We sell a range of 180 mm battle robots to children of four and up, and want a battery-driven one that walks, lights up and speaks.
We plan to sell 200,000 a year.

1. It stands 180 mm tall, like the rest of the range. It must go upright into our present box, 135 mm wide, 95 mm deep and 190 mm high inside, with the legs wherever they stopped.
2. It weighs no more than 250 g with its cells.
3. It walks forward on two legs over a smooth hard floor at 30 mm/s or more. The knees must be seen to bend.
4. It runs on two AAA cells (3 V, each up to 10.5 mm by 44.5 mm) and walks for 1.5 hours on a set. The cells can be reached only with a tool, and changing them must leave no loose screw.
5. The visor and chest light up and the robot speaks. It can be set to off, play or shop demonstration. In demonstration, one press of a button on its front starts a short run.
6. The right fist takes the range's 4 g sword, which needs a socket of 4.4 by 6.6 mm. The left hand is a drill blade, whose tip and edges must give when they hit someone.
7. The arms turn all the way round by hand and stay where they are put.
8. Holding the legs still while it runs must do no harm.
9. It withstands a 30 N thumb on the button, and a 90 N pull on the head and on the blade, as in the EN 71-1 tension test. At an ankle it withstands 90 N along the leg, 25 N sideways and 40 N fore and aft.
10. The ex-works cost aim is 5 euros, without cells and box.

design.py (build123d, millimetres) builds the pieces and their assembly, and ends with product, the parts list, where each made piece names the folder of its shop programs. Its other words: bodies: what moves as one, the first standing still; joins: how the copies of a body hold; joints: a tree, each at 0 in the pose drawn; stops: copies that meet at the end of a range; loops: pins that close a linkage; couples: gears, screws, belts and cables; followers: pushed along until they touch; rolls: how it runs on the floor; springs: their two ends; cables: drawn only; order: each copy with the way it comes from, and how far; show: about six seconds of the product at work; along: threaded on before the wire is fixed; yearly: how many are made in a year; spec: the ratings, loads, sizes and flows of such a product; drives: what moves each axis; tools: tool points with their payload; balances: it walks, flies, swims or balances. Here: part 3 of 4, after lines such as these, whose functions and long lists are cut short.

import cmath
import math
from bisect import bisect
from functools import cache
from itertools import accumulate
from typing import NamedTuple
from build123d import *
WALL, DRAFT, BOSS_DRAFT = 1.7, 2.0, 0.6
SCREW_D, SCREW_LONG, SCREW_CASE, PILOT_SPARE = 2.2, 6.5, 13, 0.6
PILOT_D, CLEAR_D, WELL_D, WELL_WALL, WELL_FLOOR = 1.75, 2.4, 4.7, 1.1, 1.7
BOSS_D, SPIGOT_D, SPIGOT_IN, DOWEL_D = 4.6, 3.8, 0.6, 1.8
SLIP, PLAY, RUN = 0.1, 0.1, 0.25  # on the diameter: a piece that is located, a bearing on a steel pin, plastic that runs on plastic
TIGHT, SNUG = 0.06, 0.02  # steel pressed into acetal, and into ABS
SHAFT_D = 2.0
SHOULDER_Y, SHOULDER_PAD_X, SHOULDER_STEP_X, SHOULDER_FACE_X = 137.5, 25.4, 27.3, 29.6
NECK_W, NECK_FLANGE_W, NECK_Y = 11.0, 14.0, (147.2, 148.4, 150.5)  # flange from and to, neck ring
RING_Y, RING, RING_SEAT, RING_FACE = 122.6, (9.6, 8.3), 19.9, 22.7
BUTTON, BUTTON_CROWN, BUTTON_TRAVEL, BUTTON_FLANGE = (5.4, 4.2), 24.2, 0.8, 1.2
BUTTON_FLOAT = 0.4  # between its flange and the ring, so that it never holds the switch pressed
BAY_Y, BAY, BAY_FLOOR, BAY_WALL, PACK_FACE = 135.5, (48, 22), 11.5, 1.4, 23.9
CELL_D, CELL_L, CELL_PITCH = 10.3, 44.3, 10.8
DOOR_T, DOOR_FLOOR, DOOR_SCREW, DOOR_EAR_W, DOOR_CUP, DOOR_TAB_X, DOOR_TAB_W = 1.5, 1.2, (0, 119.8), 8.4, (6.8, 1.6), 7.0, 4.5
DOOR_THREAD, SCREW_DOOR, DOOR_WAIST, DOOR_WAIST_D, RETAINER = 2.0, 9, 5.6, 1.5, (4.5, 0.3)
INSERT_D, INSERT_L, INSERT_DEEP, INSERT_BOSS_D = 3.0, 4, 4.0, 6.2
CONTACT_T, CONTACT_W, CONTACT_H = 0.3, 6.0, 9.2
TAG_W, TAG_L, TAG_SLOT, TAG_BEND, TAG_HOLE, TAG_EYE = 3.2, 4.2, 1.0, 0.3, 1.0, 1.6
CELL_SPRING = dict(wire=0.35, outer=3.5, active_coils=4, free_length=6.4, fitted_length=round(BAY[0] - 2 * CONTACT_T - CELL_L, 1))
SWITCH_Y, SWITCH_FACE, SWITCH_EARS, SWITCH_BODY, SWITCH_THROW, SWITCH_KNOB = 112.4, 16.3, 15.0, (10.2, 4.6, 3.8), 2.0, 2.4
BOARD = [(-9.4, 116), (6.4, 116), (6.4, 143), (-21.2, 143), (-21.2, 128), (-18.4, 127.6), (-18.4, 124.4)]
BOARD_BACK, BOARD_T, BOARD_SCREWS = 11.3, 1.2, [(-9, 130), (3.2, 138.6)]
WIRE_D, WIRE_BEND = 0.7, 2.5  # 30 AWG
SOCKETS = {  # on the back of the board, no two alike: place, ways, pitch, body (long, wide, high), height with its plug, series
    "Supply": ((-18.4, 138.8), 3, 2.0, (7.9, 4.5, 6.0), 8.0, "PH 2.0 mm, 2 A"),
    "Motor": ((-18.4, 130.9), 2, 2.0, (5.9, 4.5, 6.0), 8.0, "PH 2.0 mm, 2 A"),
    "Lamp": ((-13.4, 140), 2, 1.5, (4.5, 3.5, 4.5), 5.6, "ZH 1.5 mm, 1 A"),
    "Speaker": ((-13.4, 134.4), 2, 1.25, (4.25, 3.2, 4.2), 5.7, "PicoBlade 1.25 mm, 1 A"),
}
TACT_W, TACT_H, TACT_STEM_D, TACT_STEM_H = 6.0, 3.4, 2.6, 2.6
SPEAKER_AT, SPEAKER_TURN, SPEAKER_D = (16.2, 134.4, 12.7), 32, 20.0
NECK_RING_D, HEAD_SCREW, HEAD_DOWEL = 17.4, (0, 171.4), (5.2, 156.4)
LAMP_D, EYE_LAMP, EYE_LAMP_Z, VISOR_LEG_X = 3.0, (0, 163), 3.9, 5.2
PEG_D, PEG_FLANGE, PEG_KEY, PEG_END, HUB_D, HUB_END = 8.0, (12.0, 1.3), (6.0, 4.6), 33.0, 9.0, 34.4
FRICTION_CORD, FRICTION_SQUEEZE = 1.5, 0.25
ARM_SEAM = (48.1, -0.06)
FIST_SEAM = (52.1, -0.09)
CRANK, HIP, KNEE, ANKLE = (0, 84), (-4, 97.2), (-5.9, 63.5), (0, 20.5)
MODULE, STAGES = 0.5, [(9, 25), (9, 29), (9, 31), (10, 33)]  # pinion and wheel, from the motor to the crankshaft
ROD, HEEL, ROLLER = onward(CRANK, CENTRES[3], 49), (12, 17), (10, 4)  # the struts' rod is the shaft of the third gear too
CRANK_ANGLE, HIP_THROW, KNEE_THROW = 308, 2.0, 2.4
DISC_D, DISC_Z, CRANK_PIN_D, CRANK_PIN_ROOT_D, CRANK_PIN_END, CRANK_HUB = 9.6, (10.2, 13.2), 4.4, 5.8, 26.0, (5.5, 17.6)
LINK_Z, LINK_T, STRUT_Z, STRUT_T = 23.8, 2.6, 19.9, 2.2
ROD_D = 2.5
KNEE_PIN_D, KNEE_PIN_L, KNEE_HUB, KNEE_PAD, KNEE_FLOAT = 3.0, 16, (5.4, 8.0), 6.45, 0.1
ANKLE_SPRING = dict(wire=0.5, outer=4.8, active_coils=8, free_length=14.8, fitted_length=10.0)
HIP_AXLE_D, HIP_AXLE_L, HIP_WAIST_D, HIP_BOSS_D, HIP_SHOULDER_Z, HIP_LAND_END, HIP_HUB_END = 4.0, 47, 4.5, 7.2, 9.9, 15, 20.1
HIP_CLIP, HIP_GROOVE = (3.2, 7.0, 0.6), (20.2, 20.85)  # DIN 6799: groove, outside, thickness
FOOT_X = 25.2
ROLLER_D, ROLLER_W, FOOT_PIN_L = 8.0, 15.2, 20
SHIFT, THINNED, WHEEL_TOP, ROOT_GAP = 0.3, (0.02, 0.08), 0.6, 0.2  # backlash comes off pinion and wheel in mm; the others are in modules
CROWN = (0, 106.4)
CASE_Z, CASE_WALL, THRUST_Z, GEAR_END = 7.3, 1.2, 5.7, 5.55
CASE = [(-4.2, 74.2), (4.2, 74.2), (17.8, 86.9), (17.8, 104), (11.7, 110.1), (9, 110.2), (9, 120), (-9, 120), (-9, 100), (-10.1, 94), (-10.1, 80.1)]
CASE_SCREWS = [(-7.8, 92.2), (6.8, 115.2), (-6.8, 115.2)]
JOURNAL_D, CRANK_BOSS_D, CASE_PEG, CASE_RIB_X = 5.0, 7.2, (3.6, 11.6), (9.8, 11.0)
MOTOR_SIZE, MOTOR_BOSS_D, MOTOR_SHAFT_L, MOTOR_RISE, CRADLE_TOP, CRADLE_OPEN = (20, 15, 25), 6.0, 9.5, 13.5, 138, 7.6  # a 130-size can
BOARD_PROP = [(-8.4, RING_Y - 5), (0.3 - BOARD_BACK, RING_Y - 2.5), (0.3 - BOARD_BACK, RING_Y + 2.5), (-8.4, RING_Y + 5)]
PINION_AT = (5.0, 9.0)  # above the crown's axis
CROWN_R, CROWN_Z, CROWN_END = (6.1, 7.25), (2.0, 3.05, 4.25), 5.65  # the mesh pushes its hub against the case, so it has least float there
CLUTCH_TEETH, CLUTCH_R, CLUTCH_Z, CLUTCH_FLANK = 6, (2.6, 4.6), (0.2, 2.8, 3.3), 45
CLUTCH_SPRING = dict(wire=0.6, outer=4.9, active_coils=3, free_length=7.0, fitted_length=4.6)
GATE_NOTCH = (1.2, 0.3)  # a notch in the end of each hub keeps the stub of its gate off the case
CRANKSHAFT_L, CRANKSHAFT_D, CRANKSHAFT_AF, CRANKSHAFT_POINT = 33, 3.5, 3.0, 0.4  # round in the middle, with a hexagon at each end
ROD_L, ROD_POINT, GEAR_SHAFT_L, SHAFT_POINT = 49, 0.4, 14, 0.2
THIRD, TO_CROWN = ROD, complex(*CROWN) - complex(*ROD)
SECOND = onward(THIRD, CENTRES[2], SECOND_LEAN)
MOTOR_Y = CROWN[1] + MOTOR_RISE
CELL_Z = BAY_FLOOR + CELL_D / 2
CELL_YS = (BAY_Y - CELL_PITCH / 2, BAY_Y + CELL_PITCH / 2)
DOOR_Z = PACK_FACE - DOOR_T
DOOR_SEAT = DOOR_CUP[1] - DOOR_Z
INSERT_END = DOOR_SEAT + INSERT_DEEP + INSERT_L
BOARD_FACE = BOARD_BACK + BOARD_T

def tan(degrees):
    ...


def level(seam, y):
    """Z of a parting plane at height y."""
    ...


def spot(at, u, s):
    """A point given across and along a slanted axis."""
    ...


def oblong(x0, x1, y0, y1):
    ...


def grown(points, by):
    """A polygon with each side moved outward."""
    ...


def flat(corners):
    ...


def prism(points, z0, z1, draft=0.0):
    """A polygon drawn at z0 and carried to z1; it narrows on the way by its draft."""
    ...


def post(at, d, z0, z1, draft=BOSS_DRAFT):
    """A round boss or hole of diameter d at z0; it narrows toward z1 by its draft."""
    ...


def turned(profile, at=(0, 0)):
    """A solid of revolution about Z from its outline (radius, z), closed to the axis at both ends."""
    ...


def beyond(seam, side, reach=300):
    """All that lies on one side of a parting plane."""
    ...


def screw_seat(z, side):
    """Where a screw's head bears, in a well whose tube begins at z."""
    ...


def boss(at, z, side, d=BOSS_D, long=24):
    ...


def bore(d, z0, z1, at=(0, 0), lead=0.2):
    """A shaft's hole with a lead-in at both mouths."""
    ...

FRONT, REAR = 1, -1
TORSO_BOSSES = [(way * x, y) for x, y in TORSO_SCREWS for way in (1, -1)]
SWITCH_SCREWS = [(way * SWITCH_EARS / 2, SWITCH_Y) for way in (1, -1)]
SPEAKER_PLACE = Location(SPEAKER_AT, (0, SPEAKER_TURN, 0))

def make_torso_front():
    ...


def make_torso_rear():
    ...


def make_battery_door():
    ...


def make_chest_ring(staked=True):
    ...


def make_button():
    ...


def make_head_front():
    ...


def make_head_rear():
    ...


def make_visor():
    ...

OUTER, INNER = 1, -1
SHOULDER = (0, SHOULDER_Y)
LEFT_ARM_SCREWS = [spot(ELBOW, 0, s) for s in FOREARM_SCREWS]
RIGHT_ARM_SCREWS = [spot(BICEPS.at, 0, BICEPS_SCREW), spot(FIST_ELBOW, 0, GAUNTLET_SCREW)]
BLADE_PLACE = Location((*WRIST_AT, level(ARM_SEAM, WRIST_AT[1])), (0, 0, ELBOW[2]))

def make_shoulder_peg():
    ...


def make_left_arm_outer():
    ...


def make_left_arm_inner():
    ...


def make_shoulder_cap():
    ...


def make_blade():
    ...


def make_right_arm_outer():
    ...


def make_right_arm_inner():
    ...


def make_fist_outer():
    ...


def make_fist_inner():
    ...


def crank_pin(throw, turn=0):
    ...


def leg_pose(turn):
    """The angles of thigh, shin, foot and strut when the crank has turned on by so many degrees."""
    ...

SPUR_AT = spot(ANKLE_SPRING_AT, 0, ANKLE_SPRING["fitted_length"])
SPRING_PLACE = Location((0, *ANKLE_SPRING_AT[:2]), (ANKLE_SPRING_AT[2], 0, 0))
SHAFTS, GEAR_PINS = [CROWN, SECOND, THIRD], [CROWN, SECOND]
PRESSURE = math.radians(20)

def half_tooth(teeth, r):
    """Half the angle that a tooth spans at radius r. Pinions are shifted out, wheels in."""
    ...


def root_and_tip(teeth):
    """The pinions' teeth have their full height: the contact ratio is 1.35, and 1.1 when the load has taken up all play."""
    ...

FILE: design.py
def spur(teeth, z0, z1):
    """Involute teeth."""
    pitch, (root, tip) = MODULE * teeth / 2, root_and_tip(teeth)
    start = max(pitch * math.cos(PRESSURE), root)
    radii = [root] * (start > root) + [start, 0.6 * start + 0.4 * tip, tip]
    edges = []
    for k in range(teeth):
        flanks = [[Vector(r, 0, z0).rotate(Axis.Z, math.degrees(2 * math.pi * j / teeth + way * half_tooth(teeth, r))) for r in radii] for j, way in ((k, -1), (k, 1), (k + 1, -1))]
        for flank in flanks[:2]:
            edges += [Edge.make_line(*flank[:2])] * (start > root) + [Edge.make_three_point_arc(*flank[-3:])]
        edges += [Edge.make_line(flanks[0][-1], flanks[1][-1]), Edge.make_line(flanks[1][0], flanks[2][0])]
    return Solid.extrude(Face(Wire(edges)), (0, 0, z1 - z0))


def gate_notch(end):
    wide, deep = GATE_NOTCH
    return prism(oblong(0, 3, -wide / 2, wide / 2), end - math.copysign(deep, end), end + math.copysign(0.1, end), -10)


def hex_bore(z0, z1, lead=0.3):
    """A hexagon that is pressed on the crankshaft, with a lead-in at z0."""
    way, corner = math.copysign(1, z1 - z0), (CRANKSHAFT_AF - TIGHT) / math.sqrt(3)
    with BuildPart() as hole:
        add(prism([spot((0, 0, turn), corner, 0) for turn in range(0, 360, 60)], z0 - way, z1))
        add(turned([(corner + 0.1, z0 - way * 0.05), (corner - lead - 0.05, z0 + way * (lead + 0.1))]))
    return hole.part


def meshed(a, a_teeth, a_phase, b, b_teeth):
    """The angle at which gear b stands in mesh with gear a."""
    line = math.degrees(math.atan2(b[1] - a[1], b[0] - a[0]))
    return line + 180 - (180 - (line - a_phase) * a_teeth) / b_teeth


THIRD_PHASE = meshed(CRANK, STAGES[3][1], CRANK_ANGLE, THIRD, STAGES[3][0])
SECOND_PHASE = meshed(THIRD, STAGES[2][1], THIRD_PHASE, SECOND, STAGES[2][0])
CROWN_PHASE = meshed(SECOND, STAGES[1][1], SECOND_PHASE, CROWN, STAGES[1][0])
PINION_PHASE = (180 - (CROWN_PHASE - 90) * STAGES[0][1]) / STAGES[0][0]
SECOND_Z, THIRD_Z, CROWN_PINION_Z = (-5.2, -3.4, -0.7), (-2.9, -1.0, 3.2), -2.6  # wheel from, wheel to, pinion to


@cache
def make_motor_pinion():
    with BuildPart() as pinion:
        add(spur(STAGES[0][0], *PINION_AT))
        add(bore(SHAFT_D - TIGHT, *PINION_AT), mode=Mode.SUBTRACT)
    return pinion.part


@cache
def make_crown_gear():
    (pinion, teeth), (tip, face, back) = STAGES[0], CROWN_Z
    ends = []
    for r in CROWN_R:  # each section of a tooth is the rack that the pinion meets at that radius
        rolling = r * pinion / teeth
        slope = math.tan(math.acos(MODULE * pinion / 2 * math.cos(PRESSURE) / rolling))
        half = rolling * (math.pi / pinion - half_tooth(pinion, rolling)) - sum(THINNED) / 2
        ends.append(Wire.make_polygon([(r, way * (half + (z - rolling) * slope), z) for way, z in ((1, tip), (-1, tip), (-1, face + 0.05), (1, face + 0.05))]))
    with BuildPart() as gear:
        hub = root_and_tip(STAGES[1][0])[1] + 0.03
        add(turned([(hub, CROWN_PINION_Z), (hub + 0.06, face), (CROWN_R[1] + 0.06, face), (CROWN_R[1] + 0.06, back), (2, back), (1.98, CROWN_END)]))
        with PolarLocations(0, teeth):
            add(Solid.make_loft(ends, True))
        add(spur(STAGES[1][0], -GEAR_END, CROWN_PINION_Z))
        add([bore(SHAFT_D + PLAY, -GEAR_END, CROWN_END), gate_notch(CROWN_END)], mode=Mode.SUBTRACT)
    return gear.part


def compound_gear(wheel, pinion, levels, shaft):
    hub = 2 * root_and_tip(pinion)[0] * math.cos(math.pi / pinion / 2)
    with BuildPart() as gear:
        add(spur(wheel, *levels[:2]))
        add(spur(pinion, *levels[1:]))
        add([post((0, 0), hub, levels[2], GEAR_END), post((0, 0), hub + 0.1, levels[0], -GEAR_END)])
        add([bore(shaft + PLAY, -GEAR_END, GEAR_END), gate_notch(-GEAR_END)], mode=Mode.SUBTRACT)
    return gear.part


@cache
def make_second_gear():
    return compound_gear(STAGES[1][1], STAGES[2][0], SECOND_Z, SHAFT_D)


@cache
def make_third_gear():
    return compound_gear(STAGES[2][1], STAGES[3][0], THIRD_Z, ROD_D)


def clutch_teeth(root, tip, turn):
    """Face teeth whose sloping flanks ride over each other when the legs are blocked."""
    slope, teeth = abs(tip - root) * tan(CLUTCH_FLANK) / 2, []
    for k in range(CLUTCH_TEETH):
        ends = []
        for r in CLUTCH_R:
            half = r * tan(90 / CLUTCH_TEETH) - 0.01
            ends.append(Wire.make_polygon([(r, half + slope, root), (r, -half - slope, root), (r, slope - half, tip), (r, half - slope, tip)]))
        teeth.append(Solid.make_loft(ends, True).rotate(Axis.Z, turn + 360 * k / CLUTCH_TEETH))
    return teeth


@cache
def make_output_gear():
    back, face, tips = CLUTCH_Z
    with BuildPart() as gear:
        add(spur(STAGES[3][1], back, face))
        add(clutch_teeth(face, tips, 0))
        add(post((0, 0), 2 * CLUTCH_R[0] - 0.2, face, tips - 0.1, DRAFT))
        add(bore(CRANKSHAFT_D + PLAY, back, tips - 0.1), mode=Mode.SUBTRACT)
    return gear.part


SPRING_SEAT, DOG_BACK, JOURNAL_END = CLUTCH_Z[0] - CLUTCH_SPRING["fitted_length"], GEAR_END - 0.4, DISC_Z[0] - 0.1


def journal(face, flange=()):
    """A sleeve that stops on a shoulder of the crankshaft and runs in the case."""
    r, way = JOURNAL_D / 2, math.copysign(1, face)
    steps = [*(flange or [(r, abs(face))]), (r, JOURNAL_END - 0.2), (r - 0.2, JOURNAL_END)]
    with BuildPart() as sleeve:
        add(turned([(radius, way * z) for radius, z in steps]))
        add(hex_bore(face, way * (JOURNAL_END + 1), 0.15), mode=Mode.SUBTRACT)
    return sleeve.part


@cache
def make_clutch_dog():
    (_, tips, face), rim, thrust = CLUTCH_Z, CLUTCH_R[1] + 0.4, CRANK_BOSS_D / 2 - 0.2
    with BuildPart() as dog:
        add(journal(face, [(rim, face), (rim - 0.04, DOG_BACK), (thrust, DOG_BACK), (thrust, GEAR_END), (JOURNAL_D / 2, GEAR_END)]))
        add(clutch_teeth(face, tips + 0.05, 180 / CLUTCH_TEETH))
    return dog.part


@cache
def make_clutch_collar():
    return journal(SPRING_SEAT)


def coil(spring):
    return ring(spring["outer"] - 2 * spring["wire"], spring["outer"], spring["fitted_length"])


@cache
def make_ankle_spring():
    return coil(ANKLE_SPRING)


@cache
def make_clutch_spring():
    return coil(CLUTCH_SPRING)


def pin(long, d=SHAFT_D, point=SHAFT_POINT):
    with BuildPart() as rod:
        Cylinder(d / 2, long, align=(Align.CENTER, Align.CENTER, Align.MIN))
        chamfer(rod.edges().filter_by(GeomType.CIRCLE), point)
    return rod.part


CRANK_SHOULDERS = (CRANKSHAFT_L / 2 + SPRING_SEAT, CRANKSHAFT_L / 2 + CLUTCH_Z[2])


@cache
def make_crankshaft():
    """Collar and dog stop on the ends of its round middle, on which the output gear turns and slides."""
    with BuildPart() as shaft:
        with BuildSketch():
            RegularPolygon(CRANKSHAFT_AF / 2, 6, major_radius=False)
        extrude(amount=CRANKSHAFT_L)
        add(post((0, 0), CRANKSHAFT_D, *CRANK_SHOULDERS, 0))
        add(pin(CRANKSHAFT_L, CRANKSHAFT_D, CRANKSHAFT_POINT), mode=Mode.INTERSECT)
    return shaft.part


HIP_WAIST_Z = CASE_Z - CASE_WALL - 0.1


@cache
def make_hip_axle():
    """Its thicker middle lies between the walls of the gearbox."""
    r, groove, end = HIP_AXLE_D / 2, HIP_CLIP[0] / 2, HIP_AXLE_L / 2
    half = [(HIP_WAIST_D / 2, HIP_WAIST_Z - 0.2), (r, HIP_WAIST_Z + 0.2), (r, HIP_GROOVE[0]), (groove, HIP_GROOVE[0]), (groove, HIP_GROOVE[1]), (r, HIP_GROOVE[1]), (r, end - 0.3), (r - 0.3, end)]
    with BuildPart() as axle_pin:
        add(turned([(radius, -z) for radius, z in reversed(half)] + half))
    return axle_pin.part


@cache
def make_strut_rod():
    return pin(ROD_L, ROD_D, ROD_POINT)


@cache
def make_foot_pin():
    return pin(FOOT_PIN_L)


@cache
def make_double_eccentric():
    with BuildPart() as eccentric:
        add(post((HIP_THROW, 0), DISC_D, *DISC_Z, 0))
        chamfer(eccentric.edges().sort_by(Axis.Z)[-1], 0.3)
        add(post((0, 0), CRANK_HUB[0], DISC_Z[1] - 1, CRANK_HUB[1]))
        root, r = CRANK_PIN_ROOT_D / 2, CRANK_PIN_D / 2
        add(turned([(root + 0.05, DISC_Z[1] - 1), (root, CRANK_HUB[1] + 0.1), (r + 0.25, STRUT_Z - STRUT_T / 2 - 0.1), (r + 0.03, LINK_Z - LINK_T / 2 - 0.4), (r, CRANK_PIN_END - 0.7), (r - 0.45, CRANK_PIN_END)], (KNEE_THROW, 0)))
        add(hex_bore(DISC_Z[0], CRANKSHAFT_L / 2), mode=Mode.SUBTRACT)
        add([post((KNEE_THROW + 1, 0), 1.7, DISC_Z[0] - 1, CRANK_HUB[1] - 1.6, 1), post((KNEE_THROW, 0), 1.8, CRANK_PIN_END + 1, CRANK_HUB[1] + 0.6)], mode=Mode.SUBTRACT)
    return eccentric.part


def motor_room(side, more=0.0):
    """The pocket for the motor's can: round at the side, with flats fore and aft."""
    wide, flats, long = MOTOR_SIZE
    with BuildPart() as pocket:
        add(prism(oblong(-flats / 2 - 0.2 - more, flats / 2 + 0.2 + more, MOTOR_Y - 0.12 - more, MOTOR_Y + long + 0.2 + more), -side, side * 14, BOSS_DRAFT))
        add(post((0, 0), wide + 0.2 + 2 * more, MOTOR_Y - 5, MOTOR_Y + 30, 0).rotate(Axis.X, -90), mode=Mode.INTERSECT)
    return pocket.part


def case_half(side):
    inner, top = CASE_Z - CASE_WALL, MOTOR_Y + MOTOR_SIZE[2]
    gears = [(x, min(y, MOTOR_Y - CASE_WALL)) for x, y in grown(CASE, -CASE_WALL)]
    with BuildPart() as case:
        add(prism(CASE, 0, side * CASE_Z, BOSS_DRAFT))
        chamfer(case.faces().sort_by(Axis.Z)[-(side > 0)].edges(), 0.6)
        with BuildPart():
            add(motor_room(side, CASE_WALL + 0.1))
            add(beyond((0, 0), -side), mode=Mode.SUBTRACT)
        add(post(SECOND, 4.2, side * inner, side * (CASE_Z + 0.8)))
        add(post(ROD, ROD_D + 2.2, side * inner, side * (HIP_SHOULDER_Z - 0.3)))
        add(prism(BOARD_PROP, 0, side * CASE_WALL, DRAFT))  # backs the board behind the button
        add([post(at, d, side * inner, side * HIP_SHOULDER_Z) for at, d in ((CRANK, CRANK_BOSS_D), (HIP, HIP_BOSS_D))])
        add([post(CROWN, CASE_PEG[0] + 1.4, side * inner, side * (CASE_RIB_X[0] - 0.25)), post(CROWN, CASE_PEG[0] + 0.05, side * inner, side * CASE_PEG[1])])
        with BuildPart(mode=Mode.SUBTRACT):
            add(prism(gears, -side, side * inner, BOSS_DRAFT))
            add(post(CRANK, 2 * root_and_tip(STAGES[3][1])[1] + 0.7, -side, side * (THRUST_Z - 0.5)))
            add([post(at, d, side * THRUST_Z, side * CASE_Z, -DRAFT) for at, d in ((CROWN, 4), (SECOND, 4), (ROD, ROD_D + 2.4), (CRANK, CRANK_BOSS_D))], mode=Mode.SUBTRACT)
            add([boss(at, -side, side, BOSS_D - 0.2) for at in CASE_SCREWS], mode=Mode.SUBTRACT)
        add(motor_room(side), mode=Mode.SUBTRACT)
        add(post((0, 0), MOTOR_BOSS_D + 0.06, MOTOR_Y - 2, MOTOR_Y + 1, 0).rotate(Axis.X, -90), mode=Mode.SUBTRACT)
        add(prism(oblong(-10, 10, CRADLE_TOP, top + 3), -side, side * CRADLE_OPEN, DRAFT), mode=Mode.SUBTRACT)
        r = (SHAFT_D + 0.02) / 2
        add([turned([(r + 0.3, side * (THRUST_Z - 0.05)), (r, side * (THRUST_Z + 0.25)), (r, side * (GEAR_SHAFT_L / 2 + 0.1))], at) for at in GEAR_PINS], mode=Mode.SUBTRACT)
        for at, d, z0, z1 in ((CRANK, JOURNAL_D + 0.15, THRUST_Z, HIP_SHOULDER_Z), (ROD, ROD_D - SNUG, THRUST_Z, HIP_SHOULDER_Z - 0.3), (HIP, HIP_AXLE_D + SLIP / 2, inner, HIP_SHOULDER_Z)):
            add(bore(d, *sorted((side * z0, side * z1)), at), mode=Mode.SUBTRACT)
        add(post(CROWN, 1.6, side * 12, side * 8.1, DRAFT), mode=Mode.SUBTRACT)
        add([post(at, CLEAR_D + 0.2 if side == OUTER else PILOT_D, -side, side * 8) for at in CASE_SCREWS], mode=Mode.SUBTRACT)
    return case.part


@cache
def make_gearbox_left():
    return case_half(OUTER)


@cache
def make_gearbox_right():
    return case_half(INNER)


# ================================================================ Electrics
TAG_FLAT = BAY_WALL - TAG_BEND + math.pi / 2 * (TAG_BEND + 0.4 * CONTACT_T) + TAG_L  # through the floor, round the bend and on


def contact_outline(tags, long=TAG_FLAT):
    """A battery contact, flat, as (x, y, corner radius): its plate stands on y = 0, and each tag goes through the floor."""
    x, w, r = max(tags) + CONTACT_W / 2, TAG_W / 2, 0.5 * (long == TAG_FLAT)
    points = [(x, 0, 0.3), (x, CONTACT_H, 1.5), (-x, CONTACT_H, 1.5), (-x, 0, 0.3)]
    for t in tags:
        points += [(t - w, 0, 0), (t - w, -long, r), (t + w, -long, r), (t + w, 0, 0)]
    return points


def contact(tags, bent):
    """The tags are folded under the bay's floor after fitting."""
    straight, r = BAY_WALL - TAG_BEND, TAG_BEND
    points = contact_outline(tags, straight if bent else TAG_FLAT)
    with BuildPart() as plate:
        with BuildSketch() as outline:
            Polygon(*(p[:2] for p in points), align=None)
            for x, y, radius in points:
                if radius:
                    fillet(outline.vertices().sort_by_distance((x, y, 0))[0], radius)
            if not bent:
                with Locations(*((t, TAG_EYE - TAG_FLAT) for t in tags)):
                    Circle(TAG_HOLE / 2, mode=Mode.SUBTRACT)
        extrude(amount=CONTACT_T)
        for t in tags if bent else []:
            revolve(flat([(t + u, -straight, z) for u, z in oblong(-TAG_W / 2, TAG_W / 2, 0, CONTACT_T)]), Axis((0, -straight, CONTACT_T + r), (-1, 0, 0)), 90)
            with BuildSketch(Plane((t, -BAY_WALL, CONTACT_T + r), x_dir=(1, 0, 0), z_dir=(0, -1, 0))) as tag:
                Rectangle(TAG_W, TAG_L, align=(Align.CENTER, Align.MIN))
                fillet(tag.vertices().group_by(Axis.Y)[-1], 0.5)
                with Locations((0, TAG_L - TAG_EYE)):
                    Circle(TAG_HOLE / 2, mode=Mode.SUBTRACT)
            extrude(amount=CONTACT_T)
    return plate.part


END_TAGS, BRIDGE_TAGS = [0], [-CELL_PITCH / 2, CELL_PITCH / 2]


@cache
def make_end_contact(bent=True):
    return contact(END_TAGS, bent)


@cache
def make_bridge_contact(bent=True):
    return contact(BRIDGE_TAGS, bent)


@cache
def make_cell_spring():
    return coil(CELL_SPRING)


@cache
def make_sound_board():
    with BuildPart() as board:
        with BuildSketch():
            Polygon(*BOARD, align=None)
            with Locations(*BOARD_SCREWS):
                Circle(CLEAR_D / 2, mode=Mode.SUBTRACT)
        extrude(amount=BOARD_T)
    return board.part


# ================================================================ Bought parts
def pan_screw(shank, head):
    with BuildPart() as screw:
        add(turned(shank + head))
        with BuildSketch(Plane.XY.offset(head[-1][1])):
            Rectangle(2.2, 0.5)
            Rectangle(0.5, 2.2)
        extrude(amount=-0.9, mode=Mode.SUBTRACT)
    return screw.part


def tapping_screw(long):
    """A pan-head screw for plastics, ISO 7049 ST2.2, with a cross recess."""
    return pan_screw([(0.2, -long), (SCREW_D / 2, 1.75 - long), (SCREW_D / 2, 0)], [(2.1, 0), (2.1, 1.05), (1.4, 1.8)])


def captive_screw():
    """A pan head as ISO 7045 M2, on a waisted shank."""
    r, waist = DOOR_THREAD / 2, DOOR_WAIST_D / 2
    return pan_screw([(waist, -SCREW_DOOR), (r, 0.25 - SCREW_DOOR), (r, -DOOR_WAIST), (waist, -DOOR_WAIST), (waist, 0)], [(2, 0), (2, 0.7), (1.2, 1.6)])


def ring(inside, outside, high):
    with BuildPart() as washer:
        with BuildSketch():
            Circle(outside / 2)
            Circle(inside / 2, mode=Mode.SUBTRACT)
        extrude(amount=high)
    return washer.part


def insert():
    with BuildPart() as bush:
        add(post((0, 0), INSERT_D, 0, -INSERT_L, 0))
        add(post((0, 0), DOOR_THREAD, 0, -INSERT_L, 0), mode=Mode.SUBTRACT)
    return bush.part


def e_clip(groove, outside, thick):
    """DIN 6799; it opens toward +X."""
    with BuildPart() as clip:
        add(ring(groove, outside, thick))
        add(prism([(0, -0.42 * groove), (groove / 3, -0.42 * groove), (outside / 2, -0.55 * groove), (outside / 2, 0.55 * groove), (groove / 3, 0.42 * groove), (0, 0.42 * groove)], -1, 1 + thick), mode=Mode.SUBTRACT)
    return clip.part


def plug_body(name):
    """The part of a plug that enters its socket, with the rib that keys it. It stands on the board and points to +Z."""
    _, _, _, (long, wide, _), mated, _ = SOCKETS[name]
    x, y = wide / 2 - 0.5, long / 2 - 0.5
    return prism([(-x, -y), (x, -y), (x, -0.6), (x + 0.5, -0.6), (x + 0.5, 0.6), (x, 0.6), (x, y), (-x, y)], 1.4, mated)


def board_socket(name):
    long, wide, high = SOCKETS[name][3]
    with BuildPart() as shroud:
        Box(wide, long, high, align=(Align.CENTER, Align.CENTER, Align.MIN))
        add(plug_body(name), mode=Mode.SUBTRACT)
    return shroud.part


MOTOR_TAGS = [(way * 3.5, -MOTOR_SIZE[1] / 2 - 1.2, MOTOR_SIZE[2] - 2) for way in (1, -1)]


def motor_can():
    """Its shaft points down; the tags stand on the front flat."""
    wide, flats, long = MOTOR_SIZE
    with BuildPart() as motor:
        with BuildSketch():
            Circle(wide / 2)
            Rectangle(wide + 1, flats, mode=Mode.INTERSECT)
        extrude(amount=long)
        add([post((0, 0), MOTOR_BOSS_D, 0, -1.6, 0), post((0, 0), 10, long, long + 2, 0)])
        with Locations(*((x, y + 0.5, z) for x, y, z in MOTOR_TAGS)):
            Box(0.4, 2.2, 1.8)
        add(post((0, 0), SHAFT_D + 0.06, -2, long, 0), mode=Mode.SUBTRACT)
    return motor.part


def motor_shaft():
    return post((0, 0), SHAFT_D, -MOTOR_SHAFT_L, MOTOR_SIZE[2] - 0.05, 0)


def cell():
    r = CELL_D / 2
    return turned([(r - 0.4, 0), (r, 0.5), (r, CELL_L - 1.7), (r - 0.4, CELL_L - 1.2), (1.85, CELL_L - 1.2), (1.85, CELL_L)])


LAMP_LEGS = [(way * 1.25, 0, -4) for way in (-1, 1)]


def lamp():
    with BuildPart() as led:
        add(post((0, 0), LAMP_D, 0, 5.15, 0))
        fillet(led.edges().sort_by(Axis.Z)[-1], 1.45)
        add(post((0, 0), 3.8, 0, 1, 0))
        with Locations(*((x, y, z / 2) for x, y, z in LAMP_LEGS)):
            Box(0.5, 0.5, -LAMP_LEGS[0][2])
    return led.part


SPEAKER_TAGS = [(way * 2.2, -6.6, -2.4) for way in (-1, 1)]


def speaker():
    r = SPEAKER_D / 2
    with BuildPart() as unit:
        add(turned([(4.6, -3.8), (4.6, -2), (r - 2, -2), (r, -1.2), (r, 0), (r - 1.4, 0), (3, -0.9), (1.5, -0.4)]))
        with Locations(*((x, y, z + 0.25) for x, y, z in SPEAKER_TAGS)):
            Box(1.8, 1.8, 0.5)
    return unit.part


def push_switch():
    with BuildPart() as switch:
        Box(TACT_W, TACT_W, TACT_H, align=(Align.CENTER, Align.CENTER, Align.MIN))
        add([post((0, 0), TACT_STEM_D + 0.1, 2, TACT_H + 1, 0), post((0, 0), TACT_STEM_D + 1.2, 2 - BUTTON_TRAVEL, 2.8, 0)], mode=Mode.SUBTRACT)
    return switch.part


def push_switch_stem():
    return turned([(TACT_STEM_D / 2 + 0.5, 2), (TACT_STEM_D / 2 + 0.5, 2.8), (TACT_STEM_D / 2, 2.8), (TACT_STEM_D / 2, TACT_H + TACT_STEM_H)])


SWITCH_PINS = [(x, y, SWITCH_BODY[2] + 2) for y in (1.1, -1.1) for x in (-2.5, 0, 2.5)]  # two poles: on, common, demonstration


def slide_switch():
    """Its face lies on z = 0 and its pins point to +Z."""
    long, wide, high = SWITCH_BODY
    with BuildPart() as switch:
        with BuildSketch():
            RectangleRounded(SWITCH_EARS + 4.2, wide, 1.5)
            with GridLocations(SWITCH_EARS, 0, 2, 1):
                Circle(CLEAR_D / 2, mode=Mode.SUBTRACT)
        extrude(amount=0.4)
        Box(long, wide, high, align=(Align.CENTER, Align.CENTER, Align.MIN))
        with Locations(*((x, y, z - 1) for x, y, z in SWITCH_PINS)):
            Box(0.5, 0.8, 2.6)
        add([prism(oblong(-w, w, -d, d), z0, z1) for w, d, z0, z1 in ((SWITCH_KNOB / 2 + SWITCH_THROW + 0.1, 1.3, -1, 1), (2 + SWITCH_THROW, 1.9, 0.6, 2.4))], mode=Mode.SUBTRACT)
    return switch.part


def slide_switch_knob():
    with BuildPart() as knob:
        add(prism(oblong(-2, 2, -1.85, 1.85), 0.65, 2.35))
        add(prism(oblong(-SWITCH_KNOB / 2, SWITCH_KNOB / 2, -SWITCH_KNOB / 2, SWITCH_KNOB / 2), 1, SWITCH_FACE - PACK_FACE - 1.6))
    return knob.part


def o_ring(inside, cord):
    with BuildPart() as seal:
        Torus((inside + cord) / 2, cord / 2)
    return seal.part


# ================================================================ Places
BODY, SIDE = Plane.XZ.location, Plane.YZ.location
FLIP = Rot(0, 180, 0)


def about(pivot, angle):
    """A turn about an axis that runs from side to side through (y, z)."""
    return Pos(0, *pivot) * Rot(angle, 0, 0) * Pos(0, -pivot[0], -pivot[1])


def axle(at, x, way=1, turn=0):
    """Along X through (y, z), from x on and pointing that way."""
    return SIDE * Pos(*at, x) * Rot(0, 0, turn) * Rot(0 if way > 0 else 180, 0, 0)


def leg_places(turn):
    thigh, shin, foot, strut = leg_pose(turn)
    upper = about(HIP, thigh)
    lower = upper * about(KNEE, shin - thigh)
    return upper, lower, lower * about(ANKLE, foot - shin), about(ROD, strut)


LEFT, RIGHT = 1, -1
CRANK_TURN = {LEFT: 180, RIGHT: 0}
THIGH_AT, SHIN_AT, FOOT_AT, STRUT_AT = ({way: leg_places(CRANK_TURN[way])[k] for way in (LEFT, RIGHT)} for k in range(4))
BOTH = (LEFT, RIGHT)
MOTOR_AT = Pos(0, 0, MOTOR_Y)
SWITCH_AT = BODY * Pos(0, SWITCH_Y, -SWITCH_FACE)
TACT_AT = BODY * Pos(0, RING_Y, BOARD_FACE)
EYE_LAMP_AT = BODY * Pos(*EYE_LAMP, EYE_LAMP_Z)
CONTACT_X = BAY[0] / 2 - CONTACT_T


def socket_place(name):
    return BODY * Pos(*SOCKETS[name][0], BOARD_BACK) * Rot(180, 0, 0)


def contact_place(way, y):
    return BODY * Plane((way * BAY[0] / 2, y, -BAY_FLOOR), x_dir=(0, way, 0), z_dir=(-way, 0, 0)).location


# ================================================================ Product
X, Y, Z = [1, 0, 0], [0, 1, 0], [0, 0, 1]


def point(place, x=0, y=0, z=0):
    return [round(v, 3) for v in (place * Pos(x, y, z)).position]


def heading(place, x=0, y=0, z=0):
    return [round(b - a, 3) for a, b in zip(point(place), point(place, x, y, z))]


def copies(name, *numbers):
    return [f"{name}-{n}" for n in numbers]


def put(names, way=None, travel=0, **more):
    return {"put": [names] if isinstance(names, str) else names, **({"from": way, "travel": travel} if way else {}), **more}


def made(name, material, finish, **more):
    return {name: {"folder": name.lower().replace(" ", "_"), "material": material, "finish": finish, **more}}


BLACK, GREY, RED, SILVER, WHITE, NICKEL = "#1c1c1e plastic", "#625a58 plastic", "#b4121c plastic", "#d2d4d6 paint", "#eeeade plastic", "nickel"
POM, SPRING_WIRE = "acetal (POM)", "stainless steel 304"
MOULDED = [
    ("ABS", BLACK, ["Torso front", "Torso rear", "Battery door", "Head front", "Head rear", "Left arm outer", "Left arm inner", "Right arm outer", "Right arm inner", "Left shin outer", "Left shin inner", "Right shin outer", "Right shin inner", "Sole"]),
    ("ABS", GREY, ["Fist outer", "Fist inner", "Left thigh outer", "Left thigh inner", "Right thigh outer", "Right thigh inner", "Foot upper"]),
    ("ABS", RED, ["Visor"]),  # clear MABS, tinted red
    ("ABS", SILVER, ["Button"]),
    ("ABS", "#c9bb98 paint", ["Shoulder cap"]),
    ("ABS", WHITE, ["Gearbox left", "Gearbox right"]),
    ("PVC", GREY, ["Blade"]),  # plasticised without phthalates, so that its point and fins are soft
    ("TPE", "black rubber", ["Toe pad"]),
    (POM, WHITE, ["Motor pinion", "Crown gear", "Second gear", "Third gear", "Output gear", "Clutch dog", "Clutch collar", "Double eccentric", "Shoulder peg"]),
    (POM, BLACK, ["Left front link", "Right front link", "Left rear strut", "Right rear strut", "Heel roller"]),
]
MOTOR = "brushed DC motor, 130 size, 3 V, 7000 rpm at 0.8 mNm and 0.4 A, with knurled shaft and 100 nF suppressor"
PUSH_SWITCH = "soft-travel tact switch 6 x 6 with return spring, 2 N, 12 V 50 mA"
SLIDE_SWITCH = "slide switch, two poles, on-off-on with detents, 50 V 1.5 A"
pieces = {name: entry for material, finish, names in MOULDED for n in names for name, entry in made(n, material, finish).items()}
pieces |= made("Chest ring", "ABS", RED, set=True) | made("Sound board", "FR4", "green plastic")  # the ring is clear like the visor
pieces |= made("Crankshaft", "steel C45", NICKEL) | made("Hip axle", "steel C45", NICKEL) | made("Strut rod", "steel C45", NICKEL) | made("Foot pin", "cold-heading steel C10C", NICKEL)
pieces |= made("End contact", "steel DC01", NICKEL, set=True) | made("Bridge contact", "steel DC01", NICKEL, set=True)
pieces |= made("Cell spring", "spring steel", NICKEL) | made("Clutch spring", "spring steel", NICKEL) | made("Ankle spring", SPRING_WIRE, "stainless steel")

pieces |= {
    **{name: {"bought": f"TAPPING {SCREW_D}x{SCREW_LONG}"} for name in ("Torso screw", "Board screw", "Switch screw", "Head screw", "Arm screw", "Peg screw", "Thigh screw", "Shin screw", "Foot screw")},
    "Case screw": {"bought": f"TAPPING {SCREW_D}x{SCREW_CASE}"},
    "Door screw": {"bought": f"captive pan-head screw M2 x {SCREW_DOOR} with waisted shank", "material": "steel", "finish": "zinc steel", "grams": 0.25, "threads": [{"male": True, "d": DOOR_THREAD, "pitch": 0.4, "from": [0, 0, -DOOR_WAIST], "to": [0, 0, -SCREW_DOOR]}]},
    "Door insert": {"bought": f"INSERT M2x{INSERT_L}"},
    "Screw retainer": {"bought": "push-on retaining washer for M2 captive screws", "material": "spring steel", "finish": "blackened steel", "grams": 0.03, "flexible": True},
    "Hip clip": {"bought": f"DIN6799 {HIP_CLIP[0]}", "flexible": True},
    "Knee pin": {"bought": f"ISO2338 3x{KNEE_PIN_L}"},
    **{f"{name} {part}": {"bought": f"{series}, {ways}-way keyed {kind}", "material": "PA6", "finish": WHITE, "grams": 0.1} for name, (_, ways, *_, series) in SOCKETS.items() for part, kind in (("socket", "header"), ("plug", "crimp housing"))},
    "Gear shaft": {"bought": f"ISO2338 2x{GEAR_SHAFT_L}"},
    "Friction ring": {"bought": "ORING 8x1.5"},
    "Cell": {"bought": "CELL AAA", "grams": 11.5},
    "Eye lamp": {"bought": "LED 3", "finish": RED},
    "Motor": {"bought": MOTOR, "material": "steel", "finish": "zinc steel", "grams": 16},
    "Motor shaft": {"bought": MOTOR, "material": "steel", "finish": "steel", "grams": 1},
    "Speaker": {"bought": "speaker 20 mm, 8 ohm 0.25 W", "material": "steel", "finish": "black plastic", "grams": 2.5},
    "Push switch": {"bought": PUSH_SWITCH, "material": "PA6", "finish": "black plastic", "grams": 0.25},
    "Push switch stem": {"bought": PUSH_SWITCH, "material": "PA6", "finish": "black plastic", "grams": 0.05},
    "Slide switch": {"bought": SLIDE_SWITCH, "material": "steel", "finish": NICKEL, "grams": 0.8},
    "Slide switch knob": {"bought": SLIDE_SWITCH, "material": "PA6", "finish": "black plastic", "grams": 0.1},
}

bodies = {
    "torso": ["Torso front-1"],
    "rotor": ["Motor shaft-1", "Motor pinion-1"],
    "crown": ["Crown gear-1"],
    "second": ["Second gear-1"],
    "third": ["Third gear-1"],
    # The output gear is loose on the crankshaft and drives it through the dog, until the clutch slips
    "crank": ["Crankshaft-1", "Output gear-1", "Clutch dog-1", "Clutch spring-1", "Clutch collar-1", *copies("Double eccentric", 1, 2)],
    "left arm": ["Left arm outer-1", "Left arm inner-1", "Blade-1", "Shoulder cap-1", "Shoulder peg-1", "Peg screw-1", "Friction ring-1", *copies("Arm screw", 1, 2)],
    "right arm": ["Right arm outer-1", "Right arm inner-1", "Fist outer-1", "Fist inner-1", "Shoulder peg-2", "Peg screw-2", "Friction ring-2", *copies("Arm screw", 3, 4)],
    "button": ["Button-1"],
    "stem": ["Push switch stem-1"],
    "knob": ["Slide switch knob-1"],
}
joins = [  # every round pressed seat but the knee pin's has a straight knurl on its steel shaft, which is not drawn
    ["Motor pinion-1", "Motor shaft-1", "press"],
    *([name, "Crankshaft-1", "press"] for name in ("Clutch dog-1", "Clutch collar-1", *copies("Double eccentric", 1, 2))),
    *(["Strut rod-1", name, "press"] for name in ("Gearbox left-1", "Gearbox right-1")),
    *([name, "Torso rear-1", "stake"] for name in ("Bridge contact-1", *copies("End contact", 1, 2))),
    ["Cell spring-1", "End contact-1", "solder"],
    ["Cell spring-2", "Bridge contact-1", "solder"],
    ["Push switch-1", "Sound board-1", "solder"],
    *([f"{name} socket-1", "Sound board-1", "solder"] for name in SOCKETS),
    *([f"{name} plug-1", f"{name} socket-1", "press"] for name in SOCKETS),
    ["Door insert-1", "Torso rear-1", "press"],
    *([name, "Hip axle-1", "snap"] for name in copies("Hip clip", 1, 2)),
    ["Chest ring-1", "Torso front-1", "stake"],
    ["Speaker-1", "Torso front-1", "glue"],
    ["Fist outer-1", "Fist inner-1", "glue"],
    ["Eye lamp-1", "Visor-1", "glue"],
    ["Shoulder cap-1", "Left arm outer-1", "glue"],
]


def hinge(name, on, moves, at, axis=X, **more):
    return {"name": name, "type": "hinge", "on": on, "moves": moves, "at": at, "axis": axis, **more}


joints = [
    hinge("crank", "torso", "crank", [0, *CRANK]),
    *(hinge(f"{name} gear", "torso", name, [0, *at]) for name, at in zip(("crown", "second", "third"), SHAFTS)),
    hinge("motor", "torso", "rotor", [0, 0, MOTOR_Y], Z),
    {"name": "button", "type": "slide", "on": "torso", "moves": "button", "at": point(TACT_AT), "axis": Y, "range": [-BUTTON_FLOAT, BUTTON_TRAVEL], "holds_by": "hand"},  # the switch's own spring returns it
    {"name": "stem", "type": "slide", "on": "torso", "moves": "stem", "at": point(TACT_AT), "axis": Y, "range": [0, BUTTON_TRAVEL]},
    {"name": "mode", "type": "slide", "on": "torso", "moves": "knob", "at": point(SWITCH_AT), "axis": X, "range": [-SWITCH_THROW, SWITCH_THROW], "holds_by": ["Slide switch-1", "Slide switch knob-1"]},
]
stops = [
    {"joint": "button", "at": -BUTTON_FLOAT, "between": ["Button-1", "Chest ring-1"]},
    *({"joint": "stem", "at": at, "between": ["Push switch stem-1", "Push switch-1"]} for at in (0, BUTTON_TRAVEL)),
    *({"joint": "mode", "at": way * SWITCH_THROW, "between": ["Slide switch knob-1", "Slide switch-1"]} for way in BOTH),
]
couples = [
    {"follows": "third gear", "drive": "crank", "ratio": -STAGES[3][1] / STAGES[3][0], "between": ["Third gear-1", "Output gear-1"]},
    {"follows": "second gear", "drive": "third gear", "ratio": -STAGES[2][1] / STAGES[2][0], "between": ["Second gear-1", "Third gear-1"]},
    {"follows": "crown gear", "drive": "second gear", "ratio": -STAGES[1][1] / STAGES[1][0], "between": ["Crown gear-1", "Second gear-1"]},
    {"follows": "motor", "drive": "crown gear", "ratio": -STAGES[0][1] / STAGES[0][0], "between": ["Motor pinion-1", "Crown gear-1"]},
]
FOOT_THREADING = {LEFT: [(0, 15), (-5.2, 15), (0, 62)], RIGHT: [(0, 15), (-2.4, 15), (0, 62)]}  # the foot upper slides down over link and strut
SHIN_ASIDE = 10.5  # the inner half of a shin comes in between the legs
loops, springs, leg_steps, shin_steps, foot_groups = [], [], [], [], []
for n, (way, side) in enumerate(((LEFT, "left"), (RIGHT, "right")), 1):
    name, out, inward, turn = side.capitalize(), [way, 0, 0], [-way, 0, 0], CRANK_TURN[way]
    two, three = (2 * n - 1, 2 * n), (3 * n - 2, 3 * n - 1, 3 * n)
    bodies |= {
        f"{side} thigh": [f"{name} thigh outer-1", f"{name} thigh inner-1", *copies("Thigh screw", *two)],
        f"{side} shin": [f"{name} front link-1", f"Knee pin-{n}", f"{name} shin outer-1", f"{name} shin inner-1", *copies("Shin screw", *two)],
        f"{side} foot": [f"Sole-{n}", f"Foot upper-{n}", f"Toe pad-{n}", f"Ankle spring-{n}", *copies("Foot pin", *three), *copies("Foot screw", *two)],
        f"{side} strut": [f"{name} rear strut-1"],
        f"{side} roller": [f"Heel roller-{n}"],
    }
    joins += [[f"Knee pin-{n}", f"{name} front link-1", "press"], *([name_of_pin, f"Sole-{n}", "press"] for name_of_pin in copies("Foot pin", *three))]
    cycle = [[thigh, shin - thigh, foot - shin, strut] for thigh, shin, foot, strut in map(leg_pose, range(turn, turn + 360, 5))]
    hip, knee, ankle, strut = ([math.floor(10 * (min(a) - a[0])) / 10, math.ceil(10 * (max(a) - a[0])) / 10] for a in zip(*cycle))
    joints += [
        hinge(f"{side} hip", "torso", f"{side} thigh", [way * DISC_Z[1], *HIP], range=hip),
        hinge(f"{side} knee", f"{side} thigh", f"{side} shin", point(THIGH_AT[way], way * LINK_Z, *KNEE), range=knee),
        hinge(f"{side} ankle", f"{side} shin", f"{side} foot", point(SHIN_AT[way], way * LINK_Z, *ANKLE), range=ankle),
        hinge(f"{side} strut", "torso", f"{side} strut", [way * STRUT_Z, *ROD], range=strut),
        hinge(f"{side} roller", f"{side} foot", f"{side} roller", point(FOOT_AT[way], way * FOOT_X, *ROLLER)),
        hinge(f"{side} shoulder", "torso", f"{side} arm", [way * SHOULDER_STEP_X, *SHOULDER], holds_by=[f"Friction ring-{n}", "Torso front-1"]),
    ]
    for body, throw, x, pivot in ((f"{side} thigh", HIP_THROW, sum(DISC_Z) / 2, HIP), (f"{side} shin", KNEE_THROW, LINK_Z, point(THIGH_AT[way], 0, *KNEE)[1:])):
        at = crank_pin(throw, turn)
        loops.append({"between": [body, "crank"], "type": "slot", "at": [way * x, at.real, at.imag], "axis": X, "along": [0, at.real - pivot[0], at.imag - pivot[1]]})
    loops.append({"between": [f"{side} strut", f"{side} foot"], "at": point(FOOT_AT[way], way * STRUT_Z, *HEEL), "axis": X})
    springs.append({"copy": f"Ankle spring-{n}", "from": [f"{side} foot", point(FOOT_AT[way] * SPRING_PLACE, way * FOOT_X)], "to": [f"{side} shin", point(SHIN_AT[way], way * FOOT_X, *SPUR_AT)]})
    up, down, along_spring = heading(FOOT_AT[way], z=1), heading(FOOT_AT[way], z=-1), heading(FOOT_AT[way] * SPRING_PLACE, z=1)
    thread = [heading(FOOT_AT[way], 0, y, z) for y, z in FOOT_THREADING[way]]
    foot_groups.append({"group": f"{side} foot", "steps": [
        put(f"Sole-{n}"), put(f"Toe pad-{n}", up, 8),
        put(f"Heel roller-{n}", down, 12), put(f"Foot pin-{three[2]}", out, 30),
        put(f"Ankle spring-{n}", along_spring, 18), put(f"{name} front link-1", along_spring, 80), put(f"Foot pin-{three[0]}", out, 25),
        put(f"{name} rear strut-1", up, 25), put(f"Foot pin-{three[1]}", out, 25),
        put(f"Foot upper-{n}", path=thread), put(copies("Foot screw", *two), down, 12), put(f"Knee pin-{n}", out, 20),
    ]})
    leg_steps += [  # the strut's eye finds its rod first, then the knee pin its bearing, and last the fork its crank pin
        put(f"{name} thigh inner-1", out, 30), put(f"Hip clip-{n}", [0, 0, 1], 12), put(f"@{side} foot", out, 45),
        put(f"{name} thigh outer-1", out, 20), put(copies("Thigh screw", *two), out, 20),
    ]
    shin_steps += [
        put(f"{name} shin inner-1", path=[[-way * SHIN_ASIDE, 0, 0], [0, -70, 0]]),
        put(f"{name} shin outer-1", out, 30), put(copies("Shin screw", *two), out, 20),
    ]

STRIDE = 35  # both feet, in one turn of the crank, less their slip
BACK, AHEAD, DOWN, TO_RIGHT = Y, [0, -1, 0], [0, 0, -1], [-1, 0, 0]
# Gears, clutch, eccentrics and forks are greased as they go in; the hexagons clock the two eccentrics, which go on half a turn apart.
order = [
    {"group": "motor", "steps": [put(["Motor-1", "Motor shaft-1"]), put("Motor pinion-1", DOWN, 10)]},
    {"group": "crankshaft", "steps": [put("Crankshaft-1"), put("Clutch dog-1", X, 16), put("Output gear-1", TO_RIGHT, 22), put("Clutch spring-1", TO_RIGHT, 20), put("Clutch collar-1", TO_RIGHT, 18)]},
    *foot_groups,
    {"group": "walker", "steps": [
        put("Gearbox right-1"), put(copies("Gear shaft", 1, 2), X, 16), put("Strut rod-1", TO_RIGHT, 40), put("Hip axle-1", X, 40),
        put("Second gear-1", X, 16), put("Third gear-1", X, 36), put("@crankshaft", X, 30), put("@motor", X, 20), put("Crown gear-1", X, 18),
        put("Gearbox left-1", X, 30), put(copies("Case screw", 1, 2, 3), X, 20),
        put("Double eccentric-1", X, 15), put("Double eccentric-2", TO_RIGHT, 15), *leg_steps, *shin_steps,
    ]},
    {"group": "left peg", "steps": [put("Shoulder peg-1"), put("Friction ring-1", X, 10)]},
    {"group": "left arm", "steps": [
        put("Left arm inner-1"), put("@left peg", TO_RIGHT, 10), put("Peg screw-1", X, 15), put("Blade-1", X, 25),
        put("Left arm outer-1", X, 25), put(copies("Arm screw", 1, 2), TO_RIGHT, 20), put("Shoulder cap-1", X, 6),
    ]},
    {"group": "right peg", "steps": [put("Shoulder peg-2"), put("Friction ring-2", TO_RIGHT, 10)]},
    {"group": "fist", "steps": [put("Fist inner-1"), put("Fist outer-1", TO_RIGHT, 10)]},
    {"group": "right arm", "steps": [
        put("Right arm inner-1"), put("@right peg", X, 10), put("Peg screw-2", TO_RIGHT, 15), put("@fist", TO_RIGHT, 20),
        put("Right arm outer-1", TO_RIGHT, 25), put(copies("Arm screw", 3, 4), X, 20),
    ]},
    {"group": "head", "steps": [put("Head front-1"), put("Visor-1", BACK, 16), put("Eye lamp-1", BACK, 14), put("Head rear-1", BACK, 12), put("Head screw-1", BACK, 20)]},
    {"group": "board", "steps": [put("Sound board-1"), put(["Push switch-1", "Push switch stem-1"], AHEAD, 8), put([f"{name} socket-1" for name in SOCKETS], BACK, 10)]},
    {"group": "minus contact", "steps": [put("End contact-1"), put("Cell spring-1", X, 6)]},
    {"group": "bridge contact", "steps": [put("Bridge contact-1"), put("Cell spring-2", TO_RIGHT, 6)]},
    {"group": "back", "steps": [
        put("Torso rear-1"), put("Door insert-1", AHEAD, 20), put("@minus contact", BACK, 20), put("End contact-2", BACK, 20), put("@bridge contact", BACK, 20),
        put(["Slide switch-1", "Slide switch knob-1"], AHEAD, 30), put(copies("Switch screw", 1, 2), AHEAD, 26),
    ]},
    put("Torso front-1"), put("Chest ring-1", AHEAD, 10), put("Button-1", BACK, 28), put("Speaker-1", BACK, 25),
    put("@board", BACK, 25), put(copies("Board screw", 1, 2), BACK, 20),
    put("@walker", BACK, 60), put("@head", BACK, 30), put("@left arm", BACK, 60), put("@right arm", BACK, 70),
    put([f"{name} plug-1" for name in SOCKETS], BACK, 20), put("@back", BACK, 40), put(copies("Torso screw", 1, 2, 3, 4), BACK, 30),
    put(copies("Cell", 1, 2), BACK, 16), put("Screw retainer-1", BACK, 6),
    put("Battery door-1", [0, 0.5, -0.87], 12, turn={"at": [0, DOOR_Z, BAY_Y + BAY[1] / 2], "axis": X, "angle": 10}),
    put("Door screw-1", BACK, 12),
]


def lead(colour, *corners):
    """A wire inside the torso, along straight runs with a round bend at each corner."""
    corners = [Vector(*c) for c in corners]
    runs = [(b - a).normalized() for a, b in zip(corners, corners[1:])]
    through = [(corners[0], runs[0])]
    for corner, before, after in zip(corners[1:], runs, runs[1:]):
        reach = WIRE_BEND * tan(before.get_angle(after) / 2)
        through += [(corner - before * reach, before), (corner + after * reach, after)]
    through.append((corners[-1], runs[-1]))
    return {"d": WIRE_D, "finish": f"{colour} plastic", "through": [["torso", [round(v, 2) for v in at], [round(v, 3) for v in way]] for at, way in through]}


def to_plug(name, way, y):
    """The last run of a wire: from y, straight into that way of its plug."""
    (x, z), ways, pitch, _, mated, _ = SOCKETS[name]
    z += pitch * (way - (ways + 1) / 2)
    return (x, y, z), (x, mated - BOARD_BACK, z)


def from_contact(z, y):
    x = TAG_BEND + TAG_L - TAG_EYE - CONTACT_X
    return (x, BAY_FLOOR - BAY_WALL - CONTACT_T, z), (x, y, z)


def from_switch(pin, z):
    x, y, level_z = point(SWITCH_AT, *SWITCH_PINS[pin])
    return (x, y, level_z + 0.4), (x, y, z)


def from_lamp(leg, y):
    x, end, z = point(EYE_LAMP_AT, *LAMP_LEGS[leg])
    return (x, end, z), (x, end + 3.8, z), (x, y, UNDER_NECK)


UNDER_NECK = NECK_Y[0] + WIRE_D / 2
MOTOR_TAG, SPEAKER_TAG = [point(MOTOR_AT, *tag) for tag in MOTOR_TAGS], [point(BODY * SPEAKER_PLACE, *tag) for tag in SPEAKER_TAGS]
POLE = [point(SWITCH_AT, *at) for at in SWITCH_PINS]
LINK_Y = POLE[0][1] + 1.4
# Motor rail, 3 V from two AAA cells in series: 0.4 A walking and speaking, 1.3 A at the start. The slide switch breaks its plus side and is the stop.
# Chip rail, 2 mA: from the motor rail through D2 into 220 uF, which holds it at 1.9 V or more while the motor starts on half-used cells.
#   supply: red wire from the plus contact to both commons of the switch. One pole feeds the orange wire at either end, the other the yellow
#           (mode) wire in demonstration only. Black from the minus contact to the resettable fuse F1, which holds 0.75 A. Three-way plug J1
#   motor, 0.3 A walking, 0.55 A while the clutch slips: low-side MOSFET Q1 with flyback diode D1; red and blue wires, plug J2
#   eye lamp, 7 mA: U1 through R5; red and black wires up the neck, plug J3.  Chest lamp and button sit on the board.
#   speaker, 8 ohm: voice chip U1 through MOSFET Q2, with R9 in series; two white wires, plug J4
# No wire crosses a joint that moves. As drawn they let the back stand 25 mm open while its plug goes in
cables = [
    lead("red", *from_switch(1, 118.4), (-13, 10.5, 118.4), (-14.6, 7.6, 122.6), (-15.4, 7.2, 133), *reversed(from_contact(CELL_YS[1], 6.4))),
    lead("red", POLE[1], POLE[4]),
    lead("orange", *((x * splay, LINK_Y, z + up) for (x, _, z), splay, up in ((POLE[0], 1, 0), (POLE[0], 1.3, 3.6), (POLE[2], 1.3, 3.6), (POLE[2], 1, 0)))),
    lead("orange", *from_switch(0, 117.2), (-11.4, 10.4, 117.4), (-15, 5, 118.2), (-16.4, 4.4, 126), (-16.8, 4, 132), *to_plug("Supply", 3, 3.6)),
    lead("yellow", POLE[5], (5.4, 10.4, POLE[5][2]), (5.4, 10.4, 119.6), (-10.6, 10.4, 119.6), (-13.6, 5.6, 120.4), (-15, 4, 128), (-15.4, 2.6, 133), *to_plug("Supply", 2, 2.4)),
    lead("black", *from_contact(CELL_YS[0], 6.4), (-18.4, 6.4, 118.4), (-18.4, 1.2, 118.4), (-20.2, 1.2, 131), *to_plug("Supply", 1, 1.2)),
    lead("blue", MOTOR_TAG[1], (-9, -9.4, 145), (-15.8, -8, 145.2), (-15.8, -0.4, 144.4), (-15.8, -0.4, 136), *to_plug("Motor", 2, -0.2)),
    lead("red", MOTOR_TAG[0], (-1, -10.4, 144), (-10, -10.3, 144.4), (-14.8, -7, 144.2), (-14.8, -1.4, 143.4), (-14.8, -0.6, 134), *to_plug("Motor", 1, -0.2)),
    lead("red", *from_lamp(0, -0.5), (-13.4, -0.5, UNDER_NECK), *to_plug("Lamp", 2, -0.5)),
    lead("black", *from_lamp(1, 0.5), (-12.8, 0.5, UNDER_NECK), *to_plug("Lamp", 1, 0.5)),
    lead("white", SPEAKER_TAG[0], (8.6, -10.2, 133.4), (-7.4, -10.2, 133.4), (-11, -6.4, 129.4), (-12.6, -2, 128), *to_plug("Speaker", 1, -2.2)),
    lead("white", SPEAKER_TAG[1], (13, -7, 130), (8, -9.6, 134.6), (-7, -9.7, 134.6), (-10.6, -6, 130.6), (-12.4, -0.8, 129), *to_plug("Speaker", 2, -1.2)),
]

if __name__ == "__main__":
    screw, gear_shaft = tapping_screw(SCREW_LONG), pin(GEAR_SHAFT_L)
    case_screw, battery, friction_ring = tapping_screw(SCREW_CASE), cell(), o_ring(PEG_D, FRICTION_CORD)
    hip_clip, knee_pin = e_clip(*HIP_CLIP), pin(KNEE_PIN_L, KNEE_PIN_D, 0.3)
    assembly = Compound(children=[
        BODY * make_torso_front(),  # Torso front-1
        BODY * make_torso_rear(),  # Torso rear-1
        *[BODY * Pos(*at, screw_seat(0, REAR)) * FLIP * screw for at in TORSO_BOSSES],  # Torso screw
        BODY * make_chest_ring(),  # Chest ring-1
        BODY * make_button(),  # Button-1
        BODY * make_battery_door(),  # Battery door-1
        BODY * Pos(*DOOR_SCREW, DOOR_SEAT - DOOR_FLOOR) * FLIP * captive_screw(),  # Door screw-1
        BODY * Pos(*DOOR_SCREW, DOOR_SEAT + SLIP) * ring(DOOR_WAIST_D + SLIP, *RETAINER),  # Screw retainer-1
        BODY * Pos(*DOOR_SCREW, INSERT_END) * insert(),  # Door insert-1
        *[contact_place(RIGHT, y) * make_end_contact() for y in CELL_YS],  # End contact
        contact_place(LEFT, BAY_Y) * make_bridge_contact(),  # Bridge contact-1
        *[axle((CELL_Z, y), way * CONTACT_X, -way) * make_cell_spring() for way, y in zip((RIGHT, LEFT), CELL_YS)],  # Cell spring
        *[axle((CELL_Z, y), way * (CELL_L - CONTACT_X), -way) * battery for way, y in zip((RIGHT, LEFT), CELL_YS)],  # Cell
        SWITCH_AT * slide_switch(),  # Slide switch-1
        SWITCH_AT * slide_switch_knob(),  # Slide switch knob-1
        *[BODY * Pos(*at, 0.4 - SWITCH_FACE) * screw for at in SWITCH_SCREWS],  # Switch screw
        BODY * Pos(0, 0, BOARD_BACK) * make_sound_board(),  # Sound board-1
        *[BODY * Pos(*at, BOARD_BACK) * FLIP * screw for at in BOARD_SCREWS],  # Board screw
        TACT_AT * push_switch(),  # Push switch-1
        TACT_AT * push_switch_stem(),  # Push switch stem-1
        BODY * SPEAKER_PLACE * speaker(),  # Speaker-1
        socket_place("Supply") * board_socket("Supply"),  # Supply socket-1
        socket_place("Supply") * plug_body("Supply"),  # Supply plug-1
        socket_place("Motor") * board_socket("Motor"),  # Motor socket-1
        socket_place("Motor") * plug_body("Motor"),  # Motor plug-1
        socket_place("Lamp") * board_socket("Lamp"),  # Lamp socket-1
        socket_place("Lamp") * plug_body("Lamp"),  # Lamp plug-1
        socket_place("Speaker") * board_socket("Speaker"),  # Speaker socket-1
        socket_place("Speaker") * plug_body("Speaker"),  # Speaker plug-1
        BODY * make_head_front(),  # Head front-1
        BODY * make_head_rear(),  # Head rear-1
        BODY * make_visor(),  # Visor-1
        EYE_LAMP_AT * lamp(),  # Eye lamp-1
        BODY * Pos(*HEAD_SCREW, screw_seat(0, REAR)) * FLIP * screw,  # Head screw-1
        SIDE * make_left_arm_outer(),  # Left arm outer-1
        SIDE * make_left_arm_inner(),  # Left arm inner-1
        SIDE * make_shoulder_cap(),  # Shoulder cap-1
        SIDE * BLADE_PLACE * make_blade(),  # Blade-1
        SIDE * make_right_arm_outer(),  # Right arm outer-1
        SIDE * make_right_arm_inner(),  # Right arm inner-1
        SIDE * make_fist_outer(),  # Fist outer-1
        SIDE * make_fist_inner(),  # Fist inner-1
        *[axle(at, way * screw_seat(level(seam, at[1]), INNER), -way) * screw for way, seam, spots in ((LEFT, ARM_SEAM, LEFT_ARM_SCREWS), (RIGHT, FIST_SEAM, RIGHT_ARM_SCREWS)) for at in spots],  # Arm screw
        *[SIDE * place * make_shoulder_peg() for place in (Location(), FLIP)],  # Shoulder peg
        *[axle(SHOULDER, way * HUB_END, way) * screw for way in BOTH],  # Peg screw
        *[axle(SHOULDER, way * (SHOULDER_PAD_X + SHOULDER_STEP_X) / 2) * friction_ring for way in BOTH],  # Friction ring
        SIDE * make_gearbox_left(),  # Gearbox left-1
        SIDE * make_gearbox_right(),  # Gearbox right-1
        *[axle(at, CASE_Z) * case_screw for at in CASE_SCREWS],  # Case screw
        MOTOR_AT * motor_can(),  # Motor-1
        MOTOR_AT * motor_shaft(),  # Motor shaft-1
        Location((0, 0, CROWN[1]), (0, 0, PINION_PHASE)) * make_motor_pinion(),  # Motor pinion-1
        *[axle(at, -GEAR_SHAFT_L / 2) * gear_shaft for at in GEAR_PINS],  # Gear shaft
        axle(CROWN, 0, turn=CROWN_PHASE) * make_crown_gear(),  # Crown gear-1
        axle(SECOND, 0, turn=SECOND_PHASE) * make_second_gear(),  # Second gear-1
        axle(THIRD, 0, turn=THIRD_PHASE) * make_third_gear(),  # Third gear-1
        axle(CRANK, 0, turn=CRANK_ANGLE) * make_output_gear(),  # Output gear-1
        axle(CRANK, 0, turn=CRANK_ANGLE) * make_clutch_dog(),  # Clutch dog-1
        axle(CRANK, 0, turn=CRANK_ANGLE) * make_clutch_collar(),  # Clutch collar-1
        axle(CRANK, SPRING_SEAT) * make_clutch_spring(),  # Clutch spring-1
        axle(CRANK, -CRANKSHAFT_L / 2, turn=CRANK_ANGLE) * make_crankshaft(),  # Crankshaft-1
        *[axle(CRANK, 0, way, CRANK_ANGLE + CRANK_TURN[way]) * make_double_eccentric() for way in BOTH],  # Double eccentric
